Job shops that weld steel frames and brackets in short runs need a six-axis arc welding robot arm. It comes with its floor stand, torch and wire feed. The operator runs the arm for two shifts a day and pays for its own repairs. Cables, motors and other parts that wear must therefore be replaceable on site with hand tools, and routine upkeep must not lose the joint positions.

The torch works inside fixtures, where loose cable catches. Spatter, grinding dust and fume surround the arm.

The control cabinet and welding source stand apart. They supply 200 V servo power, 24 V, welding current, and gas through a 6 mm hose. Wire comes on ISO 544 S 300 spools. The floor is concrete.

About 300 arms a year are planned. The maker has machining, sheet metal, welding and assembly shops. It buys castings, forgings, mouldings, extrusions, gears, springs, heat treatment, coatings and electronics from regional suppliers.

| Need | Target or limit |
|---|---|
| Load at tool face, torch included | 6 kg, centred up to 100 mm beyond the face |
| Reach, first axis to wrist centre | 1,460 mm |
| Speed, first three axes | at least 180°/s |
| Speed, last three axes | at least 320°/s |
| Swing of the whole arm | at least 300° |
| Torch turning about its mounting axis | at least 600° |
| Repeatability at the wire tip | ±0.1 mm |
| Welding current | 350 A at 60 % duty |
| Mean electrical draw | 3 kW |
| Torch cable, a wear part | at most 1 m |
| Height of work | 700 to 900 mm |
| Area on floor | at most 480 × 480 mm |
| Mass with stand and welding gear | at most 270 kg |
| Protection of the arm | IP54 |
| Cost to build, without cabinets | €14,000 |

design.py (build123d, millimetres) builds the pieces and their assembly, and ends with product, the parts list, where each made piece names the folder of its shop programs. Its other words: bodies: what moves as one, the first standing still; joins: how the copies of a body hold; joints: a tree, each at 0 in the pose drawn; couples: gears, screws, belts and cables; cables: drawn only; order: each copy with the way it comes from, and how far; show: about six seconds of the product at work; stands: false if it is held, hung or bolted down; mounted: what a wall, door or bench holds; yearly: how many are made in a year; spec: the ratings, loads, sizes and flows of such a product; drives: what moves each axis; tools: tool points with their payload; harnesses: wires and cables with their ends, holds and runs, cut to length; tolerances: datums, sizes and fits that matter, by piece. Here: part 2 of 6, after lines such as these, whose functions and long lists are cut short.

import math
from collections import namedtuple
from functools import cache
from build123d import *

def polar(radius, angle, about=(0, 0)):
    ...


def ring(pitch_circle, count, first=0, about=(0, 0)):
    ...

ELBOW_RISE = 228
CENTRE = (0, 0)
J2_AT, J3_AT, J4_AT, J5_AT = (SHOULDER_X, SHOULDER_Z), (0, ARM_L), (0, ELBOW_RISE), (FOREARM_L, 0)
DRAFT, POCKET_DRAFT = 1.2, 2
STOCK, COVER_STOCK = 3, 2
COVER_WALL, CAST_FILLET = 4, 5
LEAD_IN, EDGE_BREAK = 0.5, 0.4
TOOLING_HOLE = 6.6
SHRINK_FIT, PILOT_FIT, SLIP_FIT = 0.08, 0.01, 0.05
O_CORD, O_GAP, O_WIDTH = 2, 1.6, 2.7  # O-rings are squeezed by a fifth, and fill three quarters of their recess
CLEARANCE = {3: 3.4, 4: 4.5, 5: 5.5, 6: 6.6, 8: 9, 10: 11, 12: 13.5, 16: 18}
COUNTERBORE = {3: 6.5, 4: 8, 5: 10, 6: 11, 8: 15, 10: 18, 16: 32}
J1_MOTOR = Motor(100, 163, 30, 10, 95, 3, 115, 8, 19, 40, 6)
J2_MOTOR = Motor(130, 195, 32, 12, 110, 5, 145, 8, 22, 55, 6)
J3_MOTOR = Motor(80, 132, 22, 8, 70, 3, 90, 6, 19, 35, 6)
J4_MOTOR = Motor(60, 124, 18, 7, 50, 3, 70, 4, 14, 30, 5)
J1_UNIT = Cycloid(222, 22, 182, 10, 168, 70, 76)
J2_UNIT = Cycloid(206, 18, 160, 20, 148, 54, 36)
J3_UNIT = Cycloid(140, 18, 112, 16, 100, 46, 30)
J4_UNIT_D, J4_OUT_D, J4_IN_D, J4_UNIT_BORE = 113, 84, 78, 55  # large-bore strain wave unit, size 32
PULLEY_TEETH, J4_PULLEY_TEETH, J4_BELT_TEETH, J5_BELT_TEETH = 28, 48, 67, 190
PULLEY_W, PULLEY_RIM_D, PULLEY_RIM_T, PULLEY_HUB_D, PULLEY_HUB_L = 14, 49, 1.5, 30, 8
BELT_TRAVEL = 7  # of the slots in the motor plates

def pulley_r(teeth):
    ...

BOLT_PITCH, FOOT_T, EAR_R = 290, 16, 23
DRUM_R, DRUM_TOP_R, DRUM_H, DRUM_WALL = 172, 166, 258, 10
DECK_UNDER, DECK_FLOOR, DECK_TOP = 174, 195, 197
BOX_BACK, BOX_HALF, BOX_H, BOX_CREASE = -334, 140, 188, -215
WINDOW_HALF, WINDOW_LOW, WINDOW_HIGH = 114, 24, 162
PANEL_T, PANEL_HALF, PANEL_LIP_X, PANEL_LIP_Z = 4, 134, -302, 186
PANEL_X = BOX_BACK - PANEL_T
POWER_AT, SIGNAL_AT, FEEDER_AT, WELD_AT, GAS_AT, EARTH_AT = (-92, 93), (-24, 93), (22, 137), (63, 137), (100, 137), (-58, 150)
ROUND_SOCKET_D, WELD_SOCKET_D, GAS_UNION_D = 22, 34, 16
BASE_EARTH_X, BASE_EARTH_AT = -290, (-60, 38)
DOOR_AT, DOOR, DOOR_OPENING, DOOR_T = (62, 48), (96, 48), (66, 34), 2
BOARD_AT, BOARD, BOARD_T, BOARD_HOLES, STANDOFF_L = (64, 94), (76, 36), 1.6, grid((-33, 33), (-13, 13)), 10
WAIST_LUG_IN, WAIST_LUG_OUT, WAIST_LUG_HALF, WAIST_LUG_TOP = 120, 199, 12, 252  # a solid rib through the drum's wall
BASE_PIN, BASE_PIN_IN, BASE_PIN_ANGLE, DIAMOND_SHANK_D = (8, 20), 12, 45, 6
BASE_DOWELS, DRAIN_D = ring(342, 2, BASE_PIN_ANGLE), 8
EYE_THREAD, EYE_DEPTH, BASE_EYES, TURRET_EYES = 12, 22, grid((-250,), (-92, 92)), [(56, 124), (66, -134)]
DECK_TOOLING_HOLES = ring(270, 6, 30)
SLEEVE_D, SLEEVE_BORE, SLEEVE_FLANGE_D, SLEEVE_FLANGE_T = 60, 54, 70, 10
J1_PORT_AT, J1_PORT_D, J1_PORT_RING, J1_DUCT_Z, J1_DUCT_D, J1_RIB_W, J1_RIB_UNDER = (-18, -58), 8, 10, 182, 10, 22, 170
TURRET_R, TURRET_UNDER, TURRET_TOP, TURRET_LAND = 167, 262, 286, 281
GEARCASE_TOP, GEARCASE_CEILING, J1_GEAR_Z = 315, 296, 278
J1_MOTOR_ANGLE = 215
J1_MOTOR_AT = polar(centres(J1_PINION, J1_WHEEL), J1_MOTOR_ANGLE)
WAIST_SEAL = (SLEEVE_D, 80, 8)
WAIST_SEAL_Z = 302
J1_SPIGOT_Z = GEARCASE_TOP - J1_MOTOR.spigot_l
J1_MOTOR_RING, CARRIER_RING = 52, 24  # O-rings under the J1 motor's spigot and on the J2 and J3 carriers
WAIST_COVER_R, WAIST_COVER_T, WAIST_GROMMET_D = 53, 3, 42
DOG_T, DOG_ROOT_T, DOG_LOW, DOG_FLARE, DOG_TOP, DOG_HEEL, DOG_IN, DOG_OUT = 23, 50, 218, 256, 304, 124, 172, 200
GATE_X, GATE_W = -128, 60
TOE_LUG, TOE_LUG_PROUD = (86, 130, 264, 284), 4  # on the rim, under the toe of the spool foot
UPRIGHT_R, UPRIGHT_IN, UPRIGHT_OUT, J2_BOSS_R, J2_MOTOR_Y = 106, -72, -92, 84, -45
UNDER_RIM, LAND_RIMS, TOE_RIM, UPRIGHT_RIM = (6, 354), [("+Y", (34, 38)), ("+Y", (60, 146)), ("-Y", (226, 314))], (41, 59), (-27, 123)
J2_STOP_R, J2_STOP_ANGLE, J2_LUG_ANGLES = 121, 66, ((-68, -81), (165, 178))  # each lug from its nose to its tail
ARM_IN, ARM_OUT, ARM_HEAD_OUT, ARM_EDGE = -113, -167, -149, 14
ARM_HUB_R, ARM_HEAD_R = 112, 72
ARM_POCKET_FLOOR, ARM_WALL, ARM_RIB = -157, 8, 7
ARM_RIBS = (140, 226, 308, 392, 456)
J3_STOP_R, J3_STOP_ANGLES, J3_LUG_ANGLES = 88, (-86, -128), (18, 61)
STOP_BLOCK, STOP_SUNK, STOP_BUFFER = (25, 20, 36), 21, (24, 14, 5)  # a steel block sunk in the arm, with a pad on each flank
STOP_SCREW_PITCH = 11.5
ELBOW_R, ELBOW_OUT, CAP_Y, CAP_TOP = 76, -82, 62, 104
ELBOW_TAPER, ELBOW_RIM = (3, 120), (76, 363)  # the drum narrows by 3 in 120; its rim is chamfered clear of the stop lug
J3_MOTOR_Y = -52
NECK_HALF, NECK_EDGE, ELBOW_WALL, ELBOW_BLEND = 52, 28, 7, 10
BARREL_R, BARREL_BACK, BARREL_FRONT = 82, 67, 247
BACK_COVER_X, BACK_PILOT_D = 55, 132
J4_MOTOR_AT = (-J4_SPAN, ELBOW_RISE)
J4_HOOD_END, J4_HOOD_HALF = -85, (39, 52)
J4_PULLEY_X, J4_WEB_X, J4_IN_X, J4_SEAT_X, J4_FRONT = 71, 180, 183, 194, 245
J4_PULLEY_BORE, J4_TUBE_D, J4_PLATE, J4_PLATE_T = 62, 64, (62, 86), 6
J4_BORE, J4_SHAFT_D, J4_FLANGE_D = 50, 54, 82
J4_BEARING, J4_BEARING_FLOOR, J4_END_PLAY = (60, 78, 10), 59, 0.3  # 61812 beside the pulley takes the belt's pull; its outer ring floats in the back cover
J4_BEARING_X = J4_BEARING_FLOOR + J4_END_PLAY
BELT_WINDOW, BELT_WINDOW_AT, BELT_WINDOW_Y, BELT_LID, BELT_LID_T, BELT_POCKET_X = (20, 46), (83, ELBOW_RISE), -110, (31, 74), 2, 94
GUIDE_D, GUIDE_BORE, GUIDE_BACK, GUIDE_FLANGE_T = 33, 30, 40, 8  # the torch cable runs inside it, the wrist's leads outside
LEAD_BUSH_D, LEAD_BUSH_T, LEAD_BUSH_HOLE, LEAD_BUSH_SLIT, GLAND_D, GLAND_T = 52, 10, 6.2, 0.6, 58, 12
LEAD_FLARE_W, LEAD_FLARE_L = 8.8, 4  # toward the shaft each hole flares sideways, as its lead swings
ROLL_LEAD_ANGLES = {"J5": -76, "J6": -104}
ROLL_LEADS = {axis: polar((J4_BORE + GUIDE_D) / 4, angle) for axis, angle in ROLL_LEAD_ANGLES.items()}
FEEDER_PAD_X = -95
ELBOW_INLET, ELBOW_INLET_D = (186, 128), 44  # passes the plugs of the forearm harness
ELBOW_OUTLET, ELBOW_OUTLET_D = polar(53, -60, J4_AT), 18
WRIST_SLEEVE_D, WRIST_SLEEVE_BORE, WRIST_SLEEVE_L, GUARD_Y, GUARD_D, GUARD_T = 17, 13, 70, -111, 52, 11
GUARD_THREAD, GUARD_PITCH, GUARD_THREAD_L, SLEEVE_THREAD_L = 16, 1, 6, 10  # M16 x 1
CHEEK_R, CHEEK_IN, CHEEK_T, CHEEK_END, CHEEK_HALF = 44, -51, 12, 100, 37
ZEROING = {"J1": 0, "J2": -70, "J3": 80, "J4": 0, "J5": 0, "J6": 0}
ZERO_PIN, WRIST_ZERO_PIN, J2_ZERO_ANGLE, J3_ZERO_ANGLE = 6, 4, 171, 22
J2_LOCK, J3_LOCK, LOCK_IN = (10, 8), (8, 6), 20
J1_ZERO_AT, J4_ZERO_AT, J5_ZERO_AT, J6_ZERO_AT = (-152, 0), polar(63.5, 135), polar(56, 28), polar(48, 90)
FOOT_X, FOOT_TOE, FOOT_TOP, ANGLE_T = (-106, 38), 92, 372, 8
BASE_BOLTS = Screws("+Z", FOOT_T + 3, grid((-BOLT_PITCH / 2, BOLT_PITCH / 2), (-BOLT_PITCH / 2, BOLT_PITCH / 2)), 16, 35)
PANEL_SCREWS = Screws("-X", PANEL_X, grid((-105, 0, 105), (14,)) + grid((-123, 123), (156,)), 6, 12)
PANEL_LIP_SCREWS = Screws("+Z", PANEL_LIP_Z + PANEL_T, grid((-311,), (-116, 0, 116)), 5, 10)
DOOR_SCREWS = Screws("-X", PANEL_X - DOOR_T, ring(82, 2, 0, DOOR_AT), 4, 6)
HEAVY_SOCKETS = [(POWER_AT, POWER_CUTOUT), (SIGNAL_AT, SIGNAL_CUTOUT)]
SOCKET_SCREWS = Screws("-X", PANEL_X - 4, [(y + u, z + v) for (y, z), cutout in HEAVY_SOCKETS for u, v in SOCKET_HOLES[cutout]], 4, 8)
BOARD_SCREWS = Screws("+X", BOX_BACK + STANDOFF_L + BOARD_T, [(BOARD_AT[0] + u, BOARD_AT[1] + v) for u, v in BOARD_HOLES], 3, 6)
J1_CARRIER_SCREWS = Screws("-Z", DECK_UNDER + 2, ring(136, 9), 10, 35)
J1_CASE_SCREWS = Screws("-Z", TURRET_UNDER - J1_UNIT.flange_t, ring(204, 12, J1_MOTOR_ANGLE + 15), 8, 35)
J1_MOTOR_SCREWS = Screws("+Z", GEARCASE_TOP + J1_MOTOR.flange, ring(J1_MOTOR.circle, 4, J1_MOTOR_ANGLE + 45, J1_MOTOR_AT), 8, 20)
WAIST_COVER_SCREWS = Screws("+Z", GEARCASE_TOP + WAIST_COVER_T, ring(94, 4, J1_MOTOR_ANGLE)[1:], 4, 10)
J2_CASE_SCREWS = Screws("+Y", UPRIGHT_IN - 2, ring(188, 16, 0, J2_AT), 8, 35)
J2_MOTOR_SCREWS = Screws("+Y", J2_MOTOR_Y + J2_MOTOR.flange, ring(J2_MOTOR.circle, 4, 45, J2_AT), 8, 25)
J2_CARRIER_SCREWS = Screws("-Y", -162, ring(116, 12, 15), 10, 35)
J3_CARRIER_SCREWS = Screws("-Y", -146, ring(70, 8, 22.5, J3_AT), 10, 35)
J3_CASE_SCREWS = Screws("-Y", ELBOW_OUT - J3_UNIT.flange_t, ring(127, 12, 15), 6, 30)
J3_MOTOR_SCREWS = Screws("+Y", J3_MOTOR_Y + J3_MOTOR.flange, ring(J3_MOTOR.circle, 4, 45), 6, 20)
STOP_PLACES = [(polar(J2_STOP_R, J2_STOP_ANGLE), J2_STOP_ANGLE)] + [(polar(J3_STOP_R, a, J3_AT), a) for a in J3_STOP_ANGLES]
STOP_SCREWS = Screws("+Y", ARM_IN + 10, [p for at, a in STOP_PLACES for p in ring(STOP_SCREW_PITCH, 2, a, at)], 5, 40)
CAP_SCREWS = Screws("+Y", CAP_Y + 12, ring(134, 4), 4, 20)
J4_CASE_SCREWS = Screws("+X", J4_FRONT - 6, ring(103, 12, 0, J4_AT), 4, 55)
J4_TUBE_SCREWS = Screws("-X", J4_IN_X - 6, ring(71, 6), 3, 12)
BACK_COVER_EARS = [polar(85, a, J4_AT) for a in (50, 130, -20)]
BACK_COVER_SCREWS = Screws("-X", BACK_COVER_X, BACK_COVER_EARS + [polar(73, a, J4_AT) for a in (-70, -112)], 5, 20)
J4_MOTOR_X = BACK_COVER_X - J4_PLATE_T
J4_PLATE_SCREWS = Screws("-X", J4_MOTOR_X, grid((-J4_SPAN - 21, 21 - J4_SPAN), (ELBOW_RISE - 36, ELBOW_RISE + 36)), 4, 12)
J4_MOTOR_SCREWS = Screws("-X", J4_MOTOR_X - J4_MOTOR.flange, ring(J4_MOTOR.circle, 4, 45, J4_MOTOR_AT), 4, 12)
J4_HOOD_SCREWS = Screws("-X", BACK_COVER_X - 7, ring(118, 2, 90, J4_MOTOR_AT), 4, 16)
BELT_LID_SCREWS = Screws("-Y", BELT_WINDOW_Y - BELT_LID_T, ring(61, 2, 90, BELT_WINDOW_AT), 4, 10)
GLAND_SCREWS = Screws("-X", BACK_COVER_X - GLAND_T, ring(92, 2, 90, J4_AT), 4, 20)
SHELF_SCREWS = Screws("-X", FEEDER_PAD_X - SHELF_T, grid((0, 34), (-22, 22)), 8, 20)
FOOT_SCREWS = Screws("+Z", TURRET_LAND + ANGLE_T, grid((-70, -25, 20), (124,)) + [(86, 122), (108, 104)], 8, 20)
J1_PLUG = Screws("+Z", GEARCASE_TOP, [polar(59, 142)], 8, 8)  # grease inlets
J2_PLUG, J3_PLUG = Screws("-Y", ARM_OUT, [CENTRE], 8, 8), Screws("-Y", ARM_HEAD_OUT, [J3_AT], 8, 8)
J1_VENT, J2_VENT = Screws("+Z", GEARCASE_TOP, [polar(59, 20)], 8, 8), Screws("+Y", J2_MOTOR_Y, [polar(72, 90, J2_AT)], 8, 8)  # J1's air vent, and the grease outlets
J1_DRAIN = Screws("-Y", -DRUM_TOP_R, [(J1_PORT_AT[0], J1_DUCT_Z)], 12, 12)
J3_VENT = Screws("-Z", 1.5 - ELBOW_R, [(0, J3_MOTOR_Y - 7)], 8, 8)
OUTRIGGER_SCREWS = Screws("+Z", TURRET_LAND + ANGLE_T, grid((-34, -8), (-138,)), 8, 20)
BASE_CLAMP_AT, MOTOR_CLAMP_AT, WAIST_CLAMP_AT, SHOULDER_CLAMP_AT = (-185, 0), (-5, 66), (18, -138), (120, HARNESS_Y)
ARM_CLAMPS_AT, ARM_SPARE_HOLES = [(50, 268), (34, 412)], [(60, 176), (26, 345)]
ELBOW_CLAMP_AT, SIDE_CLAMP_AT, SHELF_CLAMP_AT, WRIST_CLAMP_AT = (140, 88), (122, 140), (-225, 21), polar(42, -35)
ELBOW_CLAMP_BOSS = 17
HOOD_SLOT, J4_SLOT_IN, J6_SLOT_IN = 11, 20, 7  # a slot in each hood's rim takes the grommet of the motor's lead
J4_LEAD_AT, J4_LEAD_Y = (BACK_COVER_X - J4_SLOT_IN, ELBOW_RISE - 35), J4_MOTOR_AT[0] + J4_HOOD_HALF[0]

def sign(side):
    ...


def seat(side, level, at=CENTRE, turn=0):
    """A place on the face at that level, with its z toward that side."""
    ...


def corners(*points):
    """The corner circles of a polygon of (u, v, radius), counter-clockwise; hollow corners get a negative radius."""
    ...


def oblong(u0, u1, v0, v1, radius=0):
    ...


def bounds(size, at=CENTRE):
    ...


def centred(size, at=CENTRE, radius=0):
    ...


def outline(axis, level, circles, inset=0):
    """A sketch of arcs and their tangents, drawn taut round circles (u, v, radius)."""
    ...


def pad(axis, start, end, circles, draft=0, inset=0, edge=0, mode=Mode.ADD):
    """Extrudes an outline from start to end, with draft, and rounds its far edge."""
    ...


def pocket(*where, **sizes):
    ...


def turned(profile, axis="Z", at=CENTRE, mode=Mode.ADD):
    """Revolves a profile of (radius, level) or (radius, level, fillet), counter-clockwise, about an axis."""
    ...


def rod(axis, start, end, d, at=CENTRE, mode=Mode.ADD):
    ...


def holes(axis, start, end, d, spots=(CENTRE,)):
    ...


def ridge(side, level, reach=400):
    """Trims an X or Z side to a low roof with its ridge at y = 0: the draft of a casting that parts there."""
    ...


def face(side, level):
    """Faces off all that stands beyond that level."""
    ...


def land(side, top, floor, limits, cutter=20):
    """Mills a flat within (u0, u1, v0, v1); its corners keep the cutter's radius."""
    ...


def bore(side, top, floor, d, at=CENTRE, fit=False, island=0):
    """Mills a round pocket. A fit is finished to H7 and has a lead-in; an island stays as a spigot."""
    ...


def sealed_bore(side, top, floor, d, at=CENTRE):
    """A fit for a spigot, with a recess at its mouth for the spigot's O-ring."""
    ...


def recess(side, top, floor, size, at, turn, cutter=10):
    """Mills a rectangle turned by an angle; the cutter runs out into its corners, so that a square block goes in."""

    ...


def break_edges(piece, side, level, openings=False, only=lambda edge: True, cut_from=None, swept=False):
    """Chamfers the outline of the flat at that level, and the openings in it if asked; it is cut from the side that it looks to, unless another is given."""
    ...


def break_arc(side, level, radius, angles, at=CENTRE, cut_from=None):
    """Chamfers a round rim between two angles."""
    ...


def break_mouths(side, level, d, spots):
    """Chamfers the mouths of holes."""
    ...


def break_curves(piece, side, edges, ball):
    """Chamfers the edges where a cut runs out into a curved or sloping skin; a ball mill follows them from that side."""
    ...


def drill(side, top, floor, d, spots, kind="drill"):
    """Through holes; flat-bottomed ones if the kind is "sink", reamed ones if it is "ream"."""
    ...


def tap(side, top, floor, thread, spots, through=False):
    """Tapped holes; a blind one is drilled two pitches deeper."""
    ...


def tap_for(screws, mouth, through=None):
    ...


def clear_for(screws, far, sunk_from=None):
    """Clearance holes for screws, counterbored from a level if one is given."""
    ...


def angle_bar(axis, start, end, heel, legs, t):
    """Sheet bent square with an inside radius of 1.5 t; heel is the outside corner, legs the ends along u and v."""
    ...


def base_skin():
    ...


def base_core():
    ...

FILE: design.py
def make_base():
    with BuildPart() as base:
        add(base_skin())
        add(base_core(), mode=Mode.SUBTRACT)
        face("-Z", 0)
        drill("-Z", J1_RIB_UNDER - 1, J1_CARRIER_SCREWS.level, 20, J1_CARRIER_SCREWS.spots, "sink")
        panel_seat = (BOX_BACK - 22, BOX_BACK, -BOX_HALF - 24, BOX_HALF + 24)
        land("-Z", 0, BOX_H / 2, panel_seat)
        break_edges(base, "-Z", 0, openings=True)
        tap("-Z", 0, 9, 8, [BASE_CLAMP_AT], through=True)
        drill("-Z", 0, 10, BASE_PIN[0], BASE_DOWELS, "ream")
        land("+Z", BOX_H, BOX_H / 2 - 1, panel_seat)
        land("+Z", BOX_H + 1, PANEL_LIP_Z, (panel_seat[0], PANEL_LIP_X + 2, *panel_seat[2:]))
        land("+Z", PANEL_LIP_Z, PANEL_LIP_Z - 1.5 * PANEL_T, (panel_seat[0], BOX_BACK + 1.5 * PANEL_T, *panel_seat[2:]))
        drill("+Z", DECK_TOP, DECK_UNDER, TOOLING_HOLE, DECK_TOOLING_HOLES)
        carrier_seat = TURRET_UNDER - J1_UNIT.length
        bore("+Z", DECK_TOP + 1, DECK_FLOOR, J1_UNIT.body + 8)  # a machined floor under the turning case
        bore("+Z", DECK_FLOOR, carrier_seat, J1_UNIT.carrier, fit=True)
        sealed_bore("+Z", carrier_seat, carrier_seat - SLEEVE_FLANGE_T, SLEEVE_FLANGE_D)
        bore("+Z", carrier_seat - SLEEVE_FLANGE_T, DECK_UNDER - 1, SLEEVE_D)
        drill("+Z", carrier_seat, DECK_UNDER, CLEARANCE[10], J1_CARRIER_SCREWS.spots)
        drill("+Z", carrier_seat, carrier_seat - O_GAP, J1_PORT_RING + 2 * O_CORD, [J1_PORT_AT], "sink")
        drill("+Z", carrier_seat, J1_DUCT_Z, J1_PORT_D, [J1_PORT_AT])
        drill("+Z", FOOT_T + 4, FOOT_T, COUNTERBORE[16], BASE_BOLTS.spots, "sink")
        drill("-Z", 0, FOOT_T + 2, CLEARANCE[16], BASE_BOLTS.spots)
        drill("+Z", BOX_H + 1, BOX_H - 2, COUNTERBORE[16], BASE_EYES, "sink")
        break_edges(base, "+Z", BOX_H, openings=True, only=lambda edge: edge.is_closed)
        break_curves(base, "+Z", [edge for edge in base.edges() if abs(edge.center().X - PANEL_LIP_X - 2) < 0.01 and edge.center().Z > PANEL_LIP_Z + 1], 3)
        break_mouths("+Z", FOOT_T + 2, COUNTERBORE[16], BASE_BOLTS.spots)
        tap("+Z", BOX_H - 2, BOX_H - 2 - EYE_DEPTH, EYE_THREAD, BASE_EYES)
        break_mouths("+Z", BOX_H - 2, EYE_THREAD, BASE_EYES)
        tap_for(PANEL_LIP_SCREWS, PANEL_LIP_Z, through=BOX_H - 9)
        drill("+Z", WAIST_LUG_TOP, WAIST_LUG_TOP - 12, ZERO_PIN, [J1_ZERO_AT], "ream")
        drill("-Y", -DRUM_R, 30 - DRUM_R, DRAIN_D, [(0, DECK_TOP + DRAIN_D / 2 + 0.2)])
        drill("-Y", J1_DRAIN.level - 2, J1_PORT_AT[1] + J1_PORT_D / 2 + 1, J1_DUCT_D, J1_DRAIN.spots)
        tap_for(J1_DRAIN, J1_DRAIN.level - 2)
        tap("-X", BASE_EARTH_X, BASE_EARTH_X + 7, 4, [BASE_EARTH_AT])
        tap_for(PANEL_SCREWS, BOX_BACK)
    return base.part


def panel_blank():
    with BuildPart() as panel:
        with BuildSketch(Plane.YZ.offset(PANEL_X)) as plate:
            with Locations((0, 2)):
                Rectangle(2 * PANEL_HALF, WINDOW_HIGH + 4, align=(Align.CENTER, Align.MIN))
            fillet(plate.vertices().group_by(Axis.Y)[0], 6)
            for at, cutout in HEAVY_SOCKETS:
                with Locations(at):
                    RectangleRounded(*cutout, 2, mode=Mode.SUBTRACT)
            with Locations(DOOR_AT):
                RectangleRounded(*DOOR_OPENING, 3, mode=Mode.SUBTRACT)
            for at, d in ((FEEDER_AT, ROUND_SOCKET_D), (WELD_AT, WELD_SOCKET_D), (GAS_AT, GAS_UNION_D)):
                with Locations(at):
                    Circle(d / 2 + 0.2, mode=Mode.SUBTRACT)
            with Locations(*PANEL_SCREWS.spots):
                Circle(CLEARANCE[6] / 2, mode=Mode.SUBTRACT)
        extrude(amount=PANEL_T)
        angle_bar("Y", -PANEL_HALF, PANEL_HALF, (PANEL_X, PANEL_LIP_SCREWS.level), (PANEL_LIP_X, WINDOW_HIGH), PANEL_T)
    return panel.part


def make_connector_panel():
    with BuildPart() as panel:
        add(panel_blank())
        tap("-X", PANEL_X, BOX_BACK, 4, [*SOCKET_SCREWS.spots, *DOOR_SCREWS.spots, EARTH_AT], through=True)
        tap("-X", PANEL_X, BOX_BACK, 3, BOARD_SCREWS.spots, through=True)
        clear_for(PANEL_LIP_SCREWS, PANEL_LIP_Z)
    return panel.part


def make_battery_door():
    with BuildPart() as door:
        with BuildSketch(Plane.YZ.offset(PANEL_X - DOOR_T)):
            with Locations(DOOR_AT):
                RectangleRounded(*DOOR, 4)
            with Locations(*DOOR_SCREWS.spots):
                Circle(CLEARANCE[4] / 2, mode=Mode.SUBTRACT)
        extrude(amount=DOOR_T)
    return door.part


def make_battery_board():
    with BuildPart() as board:
        with BuildSketch():
            Rectangle(*BOARD)
            with Locations(*BOARD_HOLES):
                Circle(1.6, mode=Mode.SUBTRACT)
        extrude(amount=BOARD_T)
    return board.part


def sleeve_profile(d, bore_d, flange_d, flange_t, length):
    r, mouth = d / 2, (d - bore_d) / 6
    outside = [(flange_d / 2, 0), (flange_d / 2, flange_t), (r, flange_t), (r, length - 1.5), (r - 0.6, length)]
    return [(bore_d / 2, mouth), (bore_d / 2 + mouth, 0), *outside, (bore_d / 2 + mouth, length), (bore_d / 2, length - mouth)]


WAIST_SLEEVE_Z = TURRET_UNDER - J1_UNIT.length - SLEEVE_FLANGE_T
WAIST_SLEEVE = sleeve_profile(SLEEVE_D, SLEEVE_BORE, SLEEVE_FLANGE_D + SHRINK_FIT, SLEEVE_FLANGE_T, GEARCASE_TOP - 1 - WAIST_SLEEVE_Z)
# The guard screws onto the wrist sleeve until it seats on its nose. It covers the pulley, and leads the wires in over a bell mouth.
GUARD_SEAT_L, GUARD_CORE_R, GUARD_THROAT_R = GUARD_Y - CHEEK_IN - 2 + WRIST_SLEEVE_L, (GUARD_THREAD - GUARD_PITCH) / 2, WRIST_SLEEVE_BORE / 2 - 0.2
SLEEVE_R, SLEEVE_NOSE_R, SLEEVE_NOSE_Z = (WRIST_SLEEVE_D - SLIP_FIT) / 2, GUARD_CORE_R - 0.15, WRIST_SLEEVE_L - GUARD_SEAT_L + GUARD_THREAD_L - 0.3
SLEEVE_STEP_Z = WRIST_SLEEVE_L - SLEEVE_THREAD_L - 2 * GUARD_PITCH
WRIST_SLEEVE = [
    (WRIST_SLEEVE_BORE / 2, 0, 1), (11, 0), (11, 2), (SLEEVE_R, 2), (SLEEVE_R, SLEEVE_STEP_Z - 1), (GUARD_THREAD / 2, SLEEVE_STEP_Z),
    (GUARD_THREAD / 2, SLEEVE_NOSE_Z - LEAD_IN), (SLEEVE_NOSE_R, SLEEVE_NOSE_Z), (SLEEVE_NOSE_R, WRIST_SLEEVE_L), (WRIST_SLEEVE_BORE / 2, WRIST_SLEEVE_L),
]
WIRE_GUARD = [
    (GUARD_CORE_R, 0.8), (GUARD_CORE_R + 0.8, 0), (13, 0), (13, 4), (GUARD_D / 2, 4), (GUARD_D / 2, GUARD_T, 2),
    (GUARD_THROAT_R, GUARD_T, 2.5), (GUARD_THROAT_R, GUARD_SEAT_L), (GUARD_CORE_R, GUARD_SEAT_L),
]


def make_waist_sleeve():
    with BuildPart() as sleeve:
        turned(WAIST_SLEEVE)
    return sleeve.part


def make_wrist_sleeve():
    with BuildPart() as sleeve:
        turned(WRIST_SLEEVE)
    return sleeve.part


def make_wire_guard():
    with BuildPart() as guard:
        turned(WIRE_GUARD)
        holes("Z", 0, GUARD_THREAD_L, GUARD_THREAD)
    return guard.part


# ================================================================ turret
LAND_STEPS = {"+Y": FOOT_TOE - 2, "-Y": -118}
J2_LUGS = [[polar(J2_STOP_R, a, J2_AT) for a in ends] for ends in J2_LUG_ANGLES]
UPRIGHT = [(68, 276, 10), (128, 276, 10), (*J2_LUGS[0][0], 13), (*J2_AT, UPRIGHT_R), *((*at, 15) for at in J2_LUGS[1])]


@cache
def turret_skin():
    with BuildPart() as gearcase:
        pad("Z", TURRET_TOP - 10, GEARCASE_TOP + 10, [(0, 0, 78), (J1_MOTOR_AT[0], 0, 72), (*J1_MOTOR_AT, 69)], POCKET_DRAFT)
        ridge("+Z", GEARCASE_TOP + STOCK + 2)
    with BuildPart() as dog:
        throat = TURRET_UNDER + 4
        side = corners((DOG_IN, DOG_LOW, 4), (DOG_OUT, DOG_LOW, 6), (DOG_OUT, DOG_TOP, 24), (DOG_HEEL + 20, DOG_TOP, 20), (DOG_HEEL, throat, 2), (DOG_IN, throat, 2))
        pad("Y", 0, DOG_ROOT_T / 2 + 1, side, DRAFT)
        flank = [(DOG_T / 2, DOG_LOW - 1, 0), (DOG_ROOT_T, DOG_LOW - 1, 0), (DOG_ROOT_T, DOG_TOP + 1, 0), (DOG_ROOT_T / 2, DOG_TOP + 1, 0), (DOG_ROOT_T / 2, DOG_FLARE + 24, 12), (DOG_T / 2, DOG_FLARE, 16)]
        pocket("X", DOG_HEEL - 5, DOG_OUT + 1, corners(*flank))
        mirror(about=Plane.XZ)
    with BuildPart() as toe_lug:
        pad("Y", FOOT_TOE, TURRET_R, oblong(*TOE_LUG, 3), DRAFT)
        rod("Z", TURRET_UNDER, TURRET_TOP, 2 * (TURRET_R + TOE_LUG_PROUD), mode=Mode.INTERSECT)
    with BuildPart() as skin:
        rod("Z", TURRET_UNDER - 10, TURRET_TOP + 5, 2 * TURRET_R)
        ridge("+Z", TURRET_TOP)
        ridge("-Z", TURRET_UNDER - STOCK - 2)
        add(gearcase.part)
        fillet(skin.edges(Select.NEW), CAST_FILLET)
        pad("Y", UPRIGHT_IN, UPRIGHT_OUT - STOCK, UPRIGHT, POCKET_DRAFT, edge=2)
        pad("Y", UPRIGHT_IN, J2_MOTOR_Y + STOCK, [(*J2_AT, J2_BOSS_R)], 4, edge=5)
        buttress = corners((62, 268, 8), (134, 268, 8), (212, 338, 20), (212, 400, 8), (90, 400, 8))
        pad("Y", UPRIGHT_IN, J2_MOTOR_Y - 2, buttress, POCKET_DRAFT, edge=4)
        pad("Y", UPRIGHT_IN, -14, corners((66, 270, 8), (132, 270, 8), (172, 306, 8), (74, 306, 8)), POCKET_DRAFT, edge=4)
        pocket("Y", J2_MOTOR_Y, UPRIGHT_IN + 2, corners((96, 311, 6), (168, 311, 6), (190, 338, 6), (96, 338, 6)), POCKET_DRAFT, edge=3)
        add(dog.part)
        add(toe_lug.part)
        for lug in J2_LUGS:
            pad("Y", UPRIGHT_OUT, ARM_IN + 3, [(*at, 11) for at in lug], POCKET_DRAFT, edge=2)
        pocket("Y", UPRIGHT_OUT - STOCK, UPRIGHT_IN - 1, [(*J2_AT, J2_UNIT.body / 2 - STOCK)], POCKET_DRAFT, edge=3)
    return skin.part


@cache
def turret_core():
    with BuildPart() as core:
        seat_r, seat_z, ceiling = J1_UNIT.body / 2 - STOCK, TURRET_UNDER + J1_UNIT.spigot_l - 2, GEARCASE_CEILING - STOCK
        turned([(0, 222), (seat_r, 228), (seat_r, seat_z, 3), (63, seat_z, 3), (63, ceiling, 3), (30, ceiling, 3), (30, 350), (0, 353)])
    return core.part


def make_turret():
    with BuildPart() as turret:
        add(turret_skin())
        add(turret_core(), mode=Mode.SUBTRACT)
        land("-Z", DOG_LOW - 7, TURRET_UNDER - 5, (GATE_X - GATE_W / 2 - 8, GATE_X + GATE_W / 2 + 8, -22, 22))  # takes off the gate
        bore("-Z", TURRET_UNDER - 6, TURRET_UNDER, 2 * TURRET_R + 4)
        sealed_bore("-Z", TURRET_UNDER, TURRET_UNDER + J1_UNIT.spigot_l + 1, J1_UNIT.body)
        bore("-Z", TURRET_UNDER + J1_UNIT.spigot_l + 1, GEARCASE_CEILING, 132)
        bore("-Z", GEARCASE_CEILING, WAIST_SEAL_Z + 1, SLEEVE_D + 6)
        under_foot = [at for at in J1_CASE_SCREWS.spots if at[1] > FOOT_TOE]  # these two run through the land, and the spool foot covers them
        tap_for(J1_CASE_SCREWS._replace(spots=[at for at in J1_CASE_SCREWS.spots if at not in under_foot]), TURRET_UNDER)
        tap("-Z", TURRET_UNDER, TURRET_TOP, 8, under_foot + FOOT_SCREWS.spots + OUTRIGGER_SCREWS.spots, through=True)
        tap("-Z", TURRET_UNDER, TURRET_TOP, EYE_THREAD, TURRET_EYES, through=True)
        drill("-Z", TURRET_UNDER, TURRET_TOP + 1, ZERO_PIN, [J1_ZERO_AT], "ream")
        bore("-Y", UPRIGHT_OUT - STOCK, UPRIGHT_OUT, 2 * UPRIGHT_R + 2, J2_AT)
        sealed_bore("-Y", UPRIGHT_OUT, UPRIGHT_OUT + J2_UNIT.spigot_l + 2, J2_UNIT.body, J2_AT)
        land("-Y", -TURRET_R - 1, LAND_STEPS["-Y"], (-130, 130, TURRET_LAND, TURRET_LAND + 22))
        drill("-Y", ARM_IN + 3, UPRIGHT_IN + 1, J2_LOCK[0], [polar(J2_STOP_R, J2_ZERO_ANGLE, J2_AT)], "ream")
        for side, level in (("-Y", ARM_IN + 3), ("+Y", UPRIGHT_IN)):
            break_mouths(side, level, J2_LOCK[0], [polar(J2_STOP_R, J2_ZERO_ANGLE, J2_AT)])
        bore("+Y", J2_MOTOR_Y + STOCK, J2_MOTOR_Y, 2 * J2_BOSS_R + 2, J2_AT)
        break_edges(turret, "+Y", J2_MOTOR_Y)
        sealed_bore("+Y", J2_MOTOR_Y, J2_MOTOR_Y - J2_MOTOR.spigot_l - 1, J2_MOTOR.spigot, J2_AT)
        bore("-Y", UPRIGHT_OUT + J2_UNIT.spigot_l + 2, J2_MOTOR_Y - J2_MOTOR.spigot_l, 60, J2_AT)
        drill("+Y", J2_MOTOR_Y, J2_CASE_SCREWS.level, COUNTERBORE[8], J2_CASE_SCREWS.spots, "sink")
        break_mouths("+Y", J2_MOTOR_Y - 2, COUNTERBORE[8], sorted(J2_CASE_SCREWS.spots, key=lambda at: at[1])[:3])  # the three in the buttress
        drill("-Y", UPRIGHT_OUT, UPRIGHT_IN, CLEARANCE[8], J2_CASE_SCREWS.spots)
        tap_for(J2_MOTOR_SCREWS, J2_MOTOR_Y)
        tap_for(J2_VENT, J2_MOTOR_Y, through=UPRIGHT_OUT + J2_UNIT.spigot_l + 2)
        land("+Y", TURRET_R + 1, LAND_STEPS["+Y"], (-150, 150, TURRET_LAND, TURRET_LAND + 22))
        for side, y in LAND_STEPS.items():
            step = [edge for edge in turret.edges() if abs(edge.center().Y - y) < 0.01 and edge.center().Z > TURRET_LAND + 2 and edge.length > 5]
            break_curves(turret, side, step, 16 if side == "+Y" else 10)
        land("+Z", GEARCASE_TOP + 6, GEARCASE_TOP, (-150, 12, -126, 88))
        break_edges(turret, "+Z", GEARCASE_TOP, only=lambda edge: edge.center().X < 11)
        bore("+Z", GEARCASE_TOP + 6, GEARCASE_TOP, 132, (0, 12))
        break_curves(turret, "+Z", turret.edges(Select.NEW).filter_by(GeomType.ELLIPSE), 10)
        bore("+Z", GEARCASE_TOP, WAIST_SEAL_Z, WAIST_SEAL[1], fit=True)
        bore("+Z", GEARCASE_TOP, J1_SPIGOT_Z - 0.3, J1_MOTOR.spigot, J1_MOTOR_AT, fit=True)
        bore("+Z", J1_SPIGOT_Z - 0.3, J1_SPIGOT_Z - O_GAP, J1_MOTOR_RING + 2 * O_CORD, J1_MOTOR_AT)
        bore("+Z", J1_SPIGOT_Z - O_GAP, J1_GEAR_Z - 8, 46, J1_MOTOR_AT)
        tap_for(WAIST_COVER_SCREWS, GEARCASE_TOP)
        tap_for(J1_MOTOR_SCREWS, GEARCASE_TOP)
        tap("+Z", GEARCASE_TOP, GEARCASE_CEILING, J1_PLUG.thread, J1_PLUG.spots + J1_VENT.spots, through=True)
        tap("+Z", GEARCASE_TOP, GEARCASE_TOP - 10, 8, [MOTOR_CLAMP_AT])
        break_mouths("+Z", TURRET_TOP, ZERO_PIN, [J1_ZERO_AT])
        break_mouths("+Z", TURRET_LAND, EYE_THREAD, TURRET_EYES)
        break_arc("-Z", TURRET_UNDER, TURRET_R, UNDER_RIM)
        for side, angles in LAND_RIMS:
            break_arc("+Z", TURRET_LAND, TURRET_R, angles, cut_from=side)
        break_arc("+Z", TURRET_LAND, TURRET_R + TOE_LUG_PROUD, TOE_RIM, cut_from="+Y")
        for side, level in (("+Y", UPRIGHT_IN), ("-Y", UPRIGHT_OUT)):
            break_arc(side, level, UPRIGHT_R - (UPRIGHT_IN - level) * math.tan(math.radians(POCKET_DRAFT)), UPRIGHT_RIM, J2_AT)
    return turret.part


def make_waist_cover():  # closes the waist sleeve round the harness
    with BuildPart() as cover:
        with BuildSketch(Plane.XY.offset(GEARCASE_TOP)):
            Circle(WAIST_COVER_R)
            Circle(WAIST_GROMMET_D / 2, mode=Mode.SUBTRACT)
            with Locations(J1_MOTOR_AT):
                Rectangle(J1_MOTOR.square + 1, J1_MOTOR.square + 1, J1_MOTOR_ANGLE, mode=Mode.SUBTRACT)
            with Locations(*WAIST_COVER_SCREWS.spots):
                Circle(CLEARANCE[4] / 2, mode=Mode.SUBTRACT)
        extrude(amount=WAIST_COVER_T)
    return cover.part


# ================================================================ lower arm
ARM_OUTLINE = [(0, 0, ARM_HUB_R), (262, 455, -202), (*J3_AT, ARM_HEAD_R), (*STOP_PLACES[2][0], 23), (-98, 428, -50), (-525, 260, -500), (-115, 170, -83)]
ARM_SEATS = [(CENTRE, J2_UNIT, UPRIGHT_OUT - J2_UNIT.length), (J3_AT, J3_UNIT, ELBOW_OUT - J3_UNIT.length)]


@cache
def lower_arm_skin():
    with BuildPart() as skin:
        pad("Y", ARM_IN + STOCK, ARM_OUT - 5, ARM_OUTLINE, 3)
        slope = [(ARM_OUT, -200, 0), (ARM_OUT, 450, 150), (ARM_HEAD_OUT, 510, 150), (ARM_HEAD_OUT, 700, 0), (-200, 700, 0), (-200, -200, 0)]
        pocket("X", -200, 200, corners(*slope))
        fillet([e for e in skin.edges(Select.NEW) if not (e.geom_type == GeomType.LINE and abs(e.tangent_at().X) > 0.999)], ARM_EDGE)
        for at, unit, level in ARM_SEATS:
            pocket("Y", ARM_IN + STOCK, level + 4 + STOCK, [(*at, unit.body / 2 - 1)], POCKET_DRAFT, edge=3)
        shape = outline("Y", 0, ARM_OUTLINE, ARM_WALL)
        for low, high in zip(ARM_RIBS, ARM_RIBS[1:]):
            low, high = low + ARM_RIB / 2, high - ARM_RIB / 2
            (b0, f0), (b1, f1) = (sorted(v.X for v in (shape & Edge.make_line((-200, 0, z), (200, 0, z))).vertices()) for z in (low, high))
            pocket("Y", ARM_IN + STOCK, ARM_POCKET_FLOOR, corners((max(b0, -26), low, 9), (f0, low, 9), (f1, high, 9), (max(b1, -36), high, 9)), 3, edge=5)
    return skin.part

def make_lower_arm():
    with BuildPart() as arm:
        add(lower_arm_skin())
        face("+Y", ARM_IN)
        for (at, unit, level), screws, plug in zip(ARM_SEATS, (J2_CARRIER_SCREWS, J3_CARRIER_SCREWS), (J2_PLUG, J3_PLUG)):
            bore("+Y", ARM_IN, level + 4, unit.body + 4, at)
            bore("+Y", level + 4, level, unit.carrier, at, fit=True)
            bore("+Y", level, level - O_GAP, CARRIER_RING + 2 * O_CORD, at)
            clear_for(screws, level, plug.level - 2)
            tap_for(plug, plug.level, through=level)
        break_edges(arm, "+Y", ARM_IN, openings=True)
        for at, angle in STOP_PLACES:
            recess("+Y", ARM_IN, ARM_IN - STOP_SUNK, [size + 0.2 for size in STOP_BLOCK[:2]], at, angle)
        tap_for(STOP_SCREWS, ARM_IN - STOP_SUNK)
        j2_zero = [polar(J2_STOP_R, J2_ZERO_ANGLE + ZEROING["J2"])]
        drill("+Y", ARM_IN, ARM_IN - LOCK_IN, J2_LOCK[0], j2_zero, "ream")
        tap("+Y", ARM_IN - LOCK_IN, ARM_IN - LOCK_IN - 14, J2_LOCK[1], j2_zero)
        drill("+Y", ARM_IN, ARM_OUT + 6, J3_LOCK[0], [polar(J3_STOP_R, J3_ZERO_ANGLE - ZEROING["J3"], J3_AT)], "ream")
        tap("-Y", ARM_OUT, ARM_POCKET_FLOOR, 8, ARM_CLAMPS_AT + ARM_SPARE_HOLES, through=True)
    return arm.part


def stop_block_blank():
    with BuildPart() as block:
        Box(*STOP_BLOCK, align=(Align.CENTER, Align.CENTER, Align.MIN))
    return block.part


def make_stop_block():
    with BuildPart() as block:
        add(stop_block_blank())
        screws = STOP_SCREWS._replace(side="+Z", level=STOP_SCREWS.level - ARM_IN + STOP_SUNK, spots=ring(STOP_SCREW_PITCH, 2))
        clear_for(screws, 0, STOP_BLOCK[2])
    return block.part


# ================================================================ elbow
NECK = [(28, -20, 34), (204, 114, 34), (204, 215, 34), (126, 215, 34), (28, 128, -58), (0, 24, 34)]


@cache
def elbow_skin():
    with BuildPart() as half:
        pad("Y", 0, NECK_HALF, NECK, POCKET_DRAFT, edge=NECK_EDGE)
        turned([(0, 0), (ELBOW_R, 0), (ELBOW_R - ELBOW_TAPER[0], ELBOW_TAPER[1]), (0, ELBOW_TAPER[1])], "Y")
        seams = list(half.edges(Select.NEW))
        rod("X", 0, 300, 2 * BARREL_R, J4_AT)
        seams += half.edges(Select.NEW)
        split(bisect_by=Plane(seat("+Y", 0)))
        fillet([e for e in half.edges() if e.center().Y > 1 and any((e.center() - s.center()).length < 0.01 for s in seams)], ELBOW_BLEND)
        for y, z in BACK_COVER_EARS[::2]:
            pad("Y", 0, y + 9, oblong(BARREL_BACK - 16, BARREL_BACK + 20, z - 10, z + 10, 9.5), DRAFT, edge=7)
    with BuildPart() as skin:
        add(half.part)
        mirror(about=Plane.XZ)
        holes("Y", CAP_Y + STOCK, 130, 2 * ELBOW_R + 20)
        holes("Y", ELBOW_OUT - STOCK, -130, 2 * ELBOW_R + 20)
        back = BARREL_BACK - STOCK - 2
        pocket("Z", 130, 320, [(back + 2.5, 120, 0), (-5, 120, 0), (-5, -120, 0), (back + 2.5, -120, 0), (back, 0, 0)])
        turned([(BARREL_R + 0.5, BARREL_FRONT - 7.5), (BARREL_R + 16, BARREL_FRONT - 8.5), (BARREL_R + 16, 310), (BARREL_R - 14, 310), (BARREL_R - 14, BARREL_FRONT + 3), (BARREL_R - 3, BARREL_FRONT - 2, 11)], "X", J4_AT, Mode.SUBTRACT)
        ridge("+X", BARREL_FRONT + STOCK + 1)
        pad("Y", -40, BELT_WINDOW_Y - COVER_STOCK, oblong(BARREL_BACK - STOCK, BELT_POCKET_X + 9, ELBOW_RISE - 41, ELBOW_RISE + 41, 7), DRAFT, edge=4)
        for y in (-22, 54):
            pad("Y", 0, y, oblong(FEEDER_PAD_X - STOCK - 1, -50, -38, 38, 8), DRAFT, edge=4)
        first, last = J3_LUG_ANGLES
        lug = [(*polar(62, first), 13.5), *((*polar(J3_STOP_R, a), 12.5) for a in (first, (first + last) / 2, last)), (*polar(62, last), 13.5)]
        pad("Y", 0, ARM_IN + 4, lug, 1.5, edge=2)
    return skin.part


@cache
def elbow_core():
    with BuildPart() as core:
        for s in (-1, 1):
            pad("Y", 0, s * (NECK_HALF - ELBOW_WALL), NECK, POCKET_DRAFT, inset=ELBOW_WALL, edge=NECK_EDGE - ELBOW_WALL)
        holes("X", J4_WEB_X, 300, 2 * BARREL_R, [J4_AT])
        holes("Y", -NECK_HALF, ELBOW_CLAMP_BOSS - NECK_HALF, 22, [ELBOW_CLAMP_AT, SIDE_CLAMP_AT])
        drum, barrel = ELBOW_R - ELBOW_WALL - 1, BARREL_R - ELBOW_WALL
        wall = ELBOW_OUT + J3_UNIT.spigot_l - 2
        turned([(0, ELBOW_OUT - 30), (51, ELBOW_OUT - 30), (53, wall, 3), (32, wall), (32, J3_MOTOR_Y + STOCK), (drum - 1.5, J3_MOTOR_Y + STOCK, 5), (drum, 0), (drum - 1, CAP_Y - 26), (61, CAP_Y - 16), (59, CAP_Y + 40), (0, CAP_Y + 40)], "Y")
        seat_x, mouth = J4_SEAT_X + STOCK, J4_UNIT_D / 2 - STOCK
        nose = [(42, J4_WEB_X), (42, seat_x), (barrel - 1, seat_x, 6), (barrel - 1, BARREL_FRONT - 14, 8), (mouth, BARREL_FRONT - 14), (mouth, 285), (0, 289)]
        turned([(0, 14), (63, 20), (63, BARREL_BACK + 15), (barrel, BARREL_BACK + 27), (barrel, J4_WEB_X, 6), *nose], "X", J4_AT)
        turned([(0, BARREL_BACK + 4), (30, BARREL_BACK + 4, 3), (30, BELT_POCKET_X - STOCK, 3), (0, BELT_POCKET_X - STOCK)], "X", J4_MOTOR_AT)
    return core.part


def make_elbow_housing():
    with BuildPart() as elbow:
        add(elbow_skin())
        add(elbow_core(), mode=Mode.SUBTRACT)
        wall = ELBOW_OUT + J3_UNIT.spigot_l + 1
        bore("-Y", ARM_IN + 3, ELBOW_OUT, 2 * ELBOW_R - 2)
        sealed_bore("-Y", ELBOW_OUT, wall, J3_UNIT.body)
        bore("-Y", wall, J3_MOTOR_Y + STOCK + 1, J3_MOTOR.spigot, fit=True)
        tap_for(J3_CASE_SCREWS, ELBOW_OUT)
        tap("-Y", wall, J3_MOTOR_Y + STOCK, J3_MOTOR.screw, J3_MOTOR_SCREWS.spots, through=True)  # tapped through, and sealed by the thread lock
        bore("-Y", -NECK_HALF - 2, -NECK_HALF + ELBOW_WALL + 6, ELBOW_INLET_D, ELBOW_INLET)
        for thread, at in ((10, ELBOW_CLAMP_AT), (8, SIDE_CLAMP_AT)):
            tap("-Y", -NECK_HALF, ELBOW_CLAMP_BOSS - NECK_HALF, thread, [at], through=True)
        j3_zero = [polar(J3_STOP_R, J3_ZERO_ANGLE)]
        drill("-Y", ARM_IN + 3, ARM_IN + 4 + LOCK_IN, J3_LOCK[0], j3_zero, "ream")
        tap("-Y", ARM_IN + 4 + LOCK_IN, ARM_IN + 16 + LOCK_IN, J3_LOCK[1], j3_zero)
        land("-Y", BELT_WINDOW_Y - STOCK, BELT_WINDOW_Y, bounds((54, 96), BELT_WINDOW_AT))
        land("-Y", BELT_WINDOW_Y, BELT_WINDOW_Y + 18, bounds(BELT_WINDOW, BELT_WINDOW_AT), 10)
        tap_for(BELT_LID_SCREWS, BELT_WINDOW_Y)
        bore("+Y", CAP_Y + STOCK, CAP_Y, 2 * ELBOW_R + 4, island=100)
        bore("+Y", J3_MOTOR_Y + STOCK, J3_MOTOR_Y, 110, island=60)
        bore("+Y", J3_MOTOR_Y + STOCK, J3_MOTOR_Y - O_GAP, J3_MOTOR.spigot + 2 * O_WIDTH)
        tap_for(CAP_SCREWS, CAP_Y)
        tap_for(J3_VENT, -ELBOW_R)
        drill("-Z", -ELBOW_R, 1 - J3_MOTOR.spigot / 2, 5, J3_VENT.spots)
        face("+X", BARREL_FRONT)
        bore("+X", BARREL_FRONT, J4_SEAT_X, J4_UNIT_D, J4_AT, fit=True)
        bore("+X", J4_SEAT_X, J4_WEB_X - 1, 90, J4_AT)
        tap_for(J4_CASE_SCREWS, J4_SEAT_X, through=J4_WEB_X)
        drill("+X", BARREL_FRONT, BARREL_FRONT - 8, ZERO_PIN, [(J4_ZERO_AT[0], ELBOW_RISE + J4_ZERO_AT[1])], "ream")
        land("-X", BARREL_BACK - 6, BARREL_BACK, (-120, 100, ELBOW_RISE - 88, ELBOW_RISE + 102))
        bore("-X", BARREL_BACK, BARREL_BACK + 20, BACK_PILOT_D, J4_AT, fit=True)
        bore("-X", BARREL_BACK, BELT_POCKET_X, 66, J4_MOTOR_AT)
        tap_for(BACK_COVER_SCREWS, BARREL_BACK)
        face("-X", FEEDER_PAD_X)
        tap_for(SHELF_SCREWS, FEEDER_PAD_X)
        break_edges(elbow, "-X", FEEDER_PAD_X)
        break_edges(elbow, "-X", BARREL_BACK, swept=True)
        break_edges(elbow, "+Y", CAP_Y)
        break_arc("-Y", ELBOW_OUT, ELBOW_R + ELBOW_OUT * ELBOW_TAPER[0] / ELBOW_TAPER[1], ELBOW_RIM)
    return elbow.part


def make_belt_window_lid():
    with BuildPart() as lid:
        pad("Y", BELT_WINDOW_Y, BELT_LID_SCREWS.level, centred(BELT_LID, BELT_WINDOW_AT, 5))
        holes("Y", BELT_WINDOW_Y, BELT_LID_SCREWS.level, CLEARANCE[4], BELT_LID_SCREWS.spots)
    return lid.part


@cache
def elbow_cap_skin():
    with BuildPart() as skin:
        add(bossed_cover([(0, 0, ELBOW_R - 1)], CAP_Y, CAP_TOP, 8, 5, CAP_SCREWS, 11))
        for x, z in CAP_SCREWS.spots:
            pocket("Y", CAP_TOP, CAP_SCREWS.level + 1, [(x, z, 6), (1.2 * x, 1.2 * z, 9)], POCKET_DRAFT)
    return skin.part


def make_elbow_cap():
    with BuildPart() as cap:
        add(elbow_cap_skin())
        face("-Y", CAP_Y)
        clear_for(CAP_SCREWS, CAP_Y, CAP_SCREWS.level + 2)
    return cap.part


J4_HOOD = centred([2 * h for h in J4_HOOD_HALF], J4_MOTOR_AT, 13)


@cache
def back_cover_skin():
    with BuildPart() as skin:
        start, end = BARREL_BACK + 3 + COVER_STOCK, BACK_COVER_X - COVER_STOCK
        (top, low), far = J4_HOOD_SCREWS.spots, J4_MOTOR_AT[0] - J4_HOOD_HALF[0] + 12
        pad("X", start, end, [(*J4_AT, BARREL_R), (*top, 9), (far, ELBOW_RISE + 41, 13), (far, ELBOW_RISE - 41, 13), (*low, 9)], POCKET_DRAFT)
        for at in BACK_COVER_EARS:
            pad("X", start, end, [(*at, 9)], POCKET_DRAFT)
        pocket("X", end, start, [(*J4_AT, 22)], POCKET_DRAFT)
    return skin.part


def make_back_cover():
    with BuildPart() as cover:
        add(back_cover_skin())
        face("-X", BACK_COVER_X)
        face("+X", BARREL_BACK + 3)
        bore("+X", BARREL_BACK + 3, BARREL_BACK, 250, J4_AT, island=BACK_PILOT_D - 0.04)
        break_edges(cover, "-X", BACK_COVER_X)
        break_edges(cover, "+X", BARREL_BACK)
        bore("+X", BARREL_BACK + 3, J4_BEARING_FLOOR, J4_BEARING[1], J4_AT, fit=True)
        bore("+X", J4_BEARING_FLOOR, J4_BEARING_FLOOR - 0.7, J4_BEARING[1] - 5, J4_AT)  # clears the inner ring and the seal
        bore("+X", J4_BEARING_FLOOR - 0.7, BACK_COVER_X - 1, J4_BORE - 1, J4_AT)
        bore("+X", BARREL_BACK + 3, BACK_COVER_X - 1, round(2 * pulley_r(PULLEY_TEETH)) + BELT_TRAVEL + 2, J4_MOTOR_AT)
        tap_for(J4_PLATE_SCREWS, BACK_COVER_X)
        tap_for(GLAND_SCREWS, BACK_COVER_X)
        drill("-X", BACK_COVER_X, BARREL_BACK + 5, ELBOW_OUTLET_D, [ELBOW_OUTLET])
        clear_for(BACK_COVER_SCREWS, BARREL_BACK + 5)
        tap_for(J4_HOOD_SCREWS, BACK_COVER_X, through=BARREL_BACK + 5)
    return cover.part


def lead_gland_blank():
    with BuildPart() as gland:
        back, (top, low) = GLAND_SCREWS.level, GLAND_SCREWS.spots
        pad("X", back, BACK_COVER_X, [(*top, 7), (*J4_AT, GLAND_D / 2), (*low, 7), (*J4_AT, GLAND_D / 2)])
        pocket("X", back, BACK_COVER_X, [(*J4_AT, GUIDE_D / 2 + 3), *((y, ELBOW_RISE + z, 4.5) for y, z in sorted(ROLL_LEADS.values()))])
    return gland.part


def make_lead_gland():  # shuts the rear lead bush in against the back cover
    with BuildPart() as gland:
        add(lead_gland_blank())
        bore("+X", BACK_COVER_X, BACK_COVER_X - LEAD_BUSH_T, LEAD_BUSH_D, J4_AT, fit=True)
        drill("+X", BACK_COVER_X, GLAND_SCREWS.level, CLEARANCE[4], GLAND_SCREWS.spots)
    return gland.part


def make_lead_bush():  # each lead goes in by a slit; pressed into its seat, the bush closes on the leads and just wipes the guide
    with BuildPart() as bush:
        with BuildSketch():
            Circle(LEAD_BUSH_D / 2 + 0.2)
            Circle(GUIDE_D / 2 + 0.1, mode=Mode.SUBTRACT)
            for axis, at in ROLL_LEADS.items():
                with Locations(at):
                    Circle(LEAD_BUSH_HOLE / 2, mode=Mode.SUBTRACT)
                    Rectangle(LEAD_BUSH_D / 4, LEAD_BUSH_SLIT, ROLL_LEAD_ANGLES[axis], (Align.MIN, Align.CENTER), Mode.SUBTRACT)
        extrude(amount=LEAD_BUSH_T)
        for axis, at in ROLL_LEADS.items():
            mouth, throat = ([(*p, LEAD_BUSH_HOLE / 2 + 0.1) for p in ring(spread, 2, ROLL_LEAD_ANGLES[axis] + 90, at)] for spread in (LEAD_FLARE_W - LEAD_BUSH_HOLE, 0.1))
            loft([outline("Z", 0, mouth), outline("Z", LEAD_FLARE_L, throat)], ruled=True, mode=Mode.SUBTRACT)
    return bush.part


def hood(axis, rim, end, plan, edge, room=None, draft=DRAFT):
    """A cast cup with stock on its rim. Its hollow lies one wall inside the plan, or inside the outline "room"."""
    s = math.copysign(1, end - rim)
    pad(axis, rim - s * COVER_STOCK, end, plan, draft, edge=edge)
    pocket(axis, rim - s * COVER_STOCK, end - s * COVER_WALL, room or plan, draft, inset=COVER_WALL, edge=edge - COVER_WALL)


@cache
def roll_motor_hood_skin():
    with BuildPart() as skin:
        top, low = J4_HOOD_SCREWS.spots
        pad("X", BACK_COVER_X + COVER_STOCK, J4_HOOD_SCREWS.level, [(*top, 8), (*low, 8)], POCKET_DRAFT)
        pocket("X", BACK_COVER_X + COVER_STOCK, J4_HOOD_SCREWS.level, J4_HOOD, inset=2)
        hood("X", BACK_COVER_X, J4_HOOD_END, J4_HOOD, 8)
    return skin.part


def lead_slot(side, wall, at, rim):
    x, z, half = *at, HOOD_SLOT / 2
    land(side, wall + sign(side), wall - sign(side) * 2 * COVER_WALL, (x - half, rim + 10, z - half, z + half), 10)


def make_roll_motor_hood():
    with BuildPart() as cover:
        add(roll_motor_hood_skin())
        face("+X", BACK_COVER_X)
        drill("+X", BACK_COVER_X, J4_HOOD_SCREWS.level, CLEARANCE[4], J4_HOOD_SCREWS.spots)
        lead_slot("+Y", J4_LEAD_Y, J4_LEAD_AT, BACK_COVER_X)
    return cover.part


def slots(axis, start, end, screws):
    for at in screws.spots:
        pocket(axis, start, end, [(*p, CLEARANCE[screws.thread] / 2) for p in ring(BELT_TRAVEL, 2, 0, at)])


def roll_motor_plate_blank():
    with BuildPart() as plate:
        pad("X", J4_MOTOR_X, BACK_COVER_X, centred(J4_PLATE, J4_MOTOR_AT, 5))
        holes("X", J4_MOTOR_X, BACK_COVER_X, J4_MOTOR.spigot - 2, [J4_MOTOR_AT])
        slots("X", J4_MOTOR_X, BACK_COVER_X, J4_PLATE_SCREWS)
    return plate.part


def make_roll_motor_plate():
    with BuildPart() as plate:
        add(roll_motor_plate_blank())
        bore("-X", J4_MOTOR_X, BACK_COVER_X + 0.5, J4_MOTOR.spigot, J4_MOTOR_AT, fit=True)
        tap_for(J4_MOTOR_SCREWS, J4_MOTOR_X, through=BACK_COVER_X)
    return plate.part


# The drive tube joins the pulley to the reducer's input, and its tail runs in the bearing in the back cover.
# Inside it the roll shaft, bored smooth and greased, turns with the forearm and keeps the leads off it.
J4_TUBE_SEAT_R, J4_TUBE_BORE_R = (J4_PULLEY_BORE - SLIP_FIT) / 2, (J4_UNIT_BORE + 1) / 2
J4_JOURNAL_R, J4_JOURNAL_END, ROLL_TAIL = J4_BEARING[0] / 2 - 0.015, J4_BEARING_X + J4_BEARING[2], J4_BEARING_X
ROLL_DRIVE_TUBE = [
    (J4_TUBE_BORE_R, ROLL_TAIL), (J4_JOURNAL_R - LEAD_IN, ROLL_TAIL), (J4_JOURNAL_R, ROLL_TAIL + 1), (J4_JOURNAL_R, J4_JOURNAL_END),
    (J4_TUBE_SEAT_R - 0.2, J4_JOURNAL_END), (J4_TUBE_SEAT_R, J4_JOURNAL_END + 1), (J4_TUBE_SEAT_R, J4_PULLEY_X + PULLEY_W),
    (J4_TUBE_D / 2, J4_PULLEY_X + PULLEY_W), (J4_TUBE_D / 2, J4_TUBE_SCREWS.level), (J4_IN_D / 2, J4_TUBE_SCREWS.level), (J4_IN_D / 2, J4_IN_X),
    (J4_TUBE_SEAT_R, J4_IN_X), (J4_TUBE_SEAT_R, J4_IN_X + 2), (J4_TUBE_SEAT_R - LEAD_IN, J4_IN_X + 2.5), (J4_TUBE_BORE_R, J4_IN_X + 2.5),
]
MAIN_SEAT_R = (J4_UNIT_BORE - PILOT_FIT) / 2
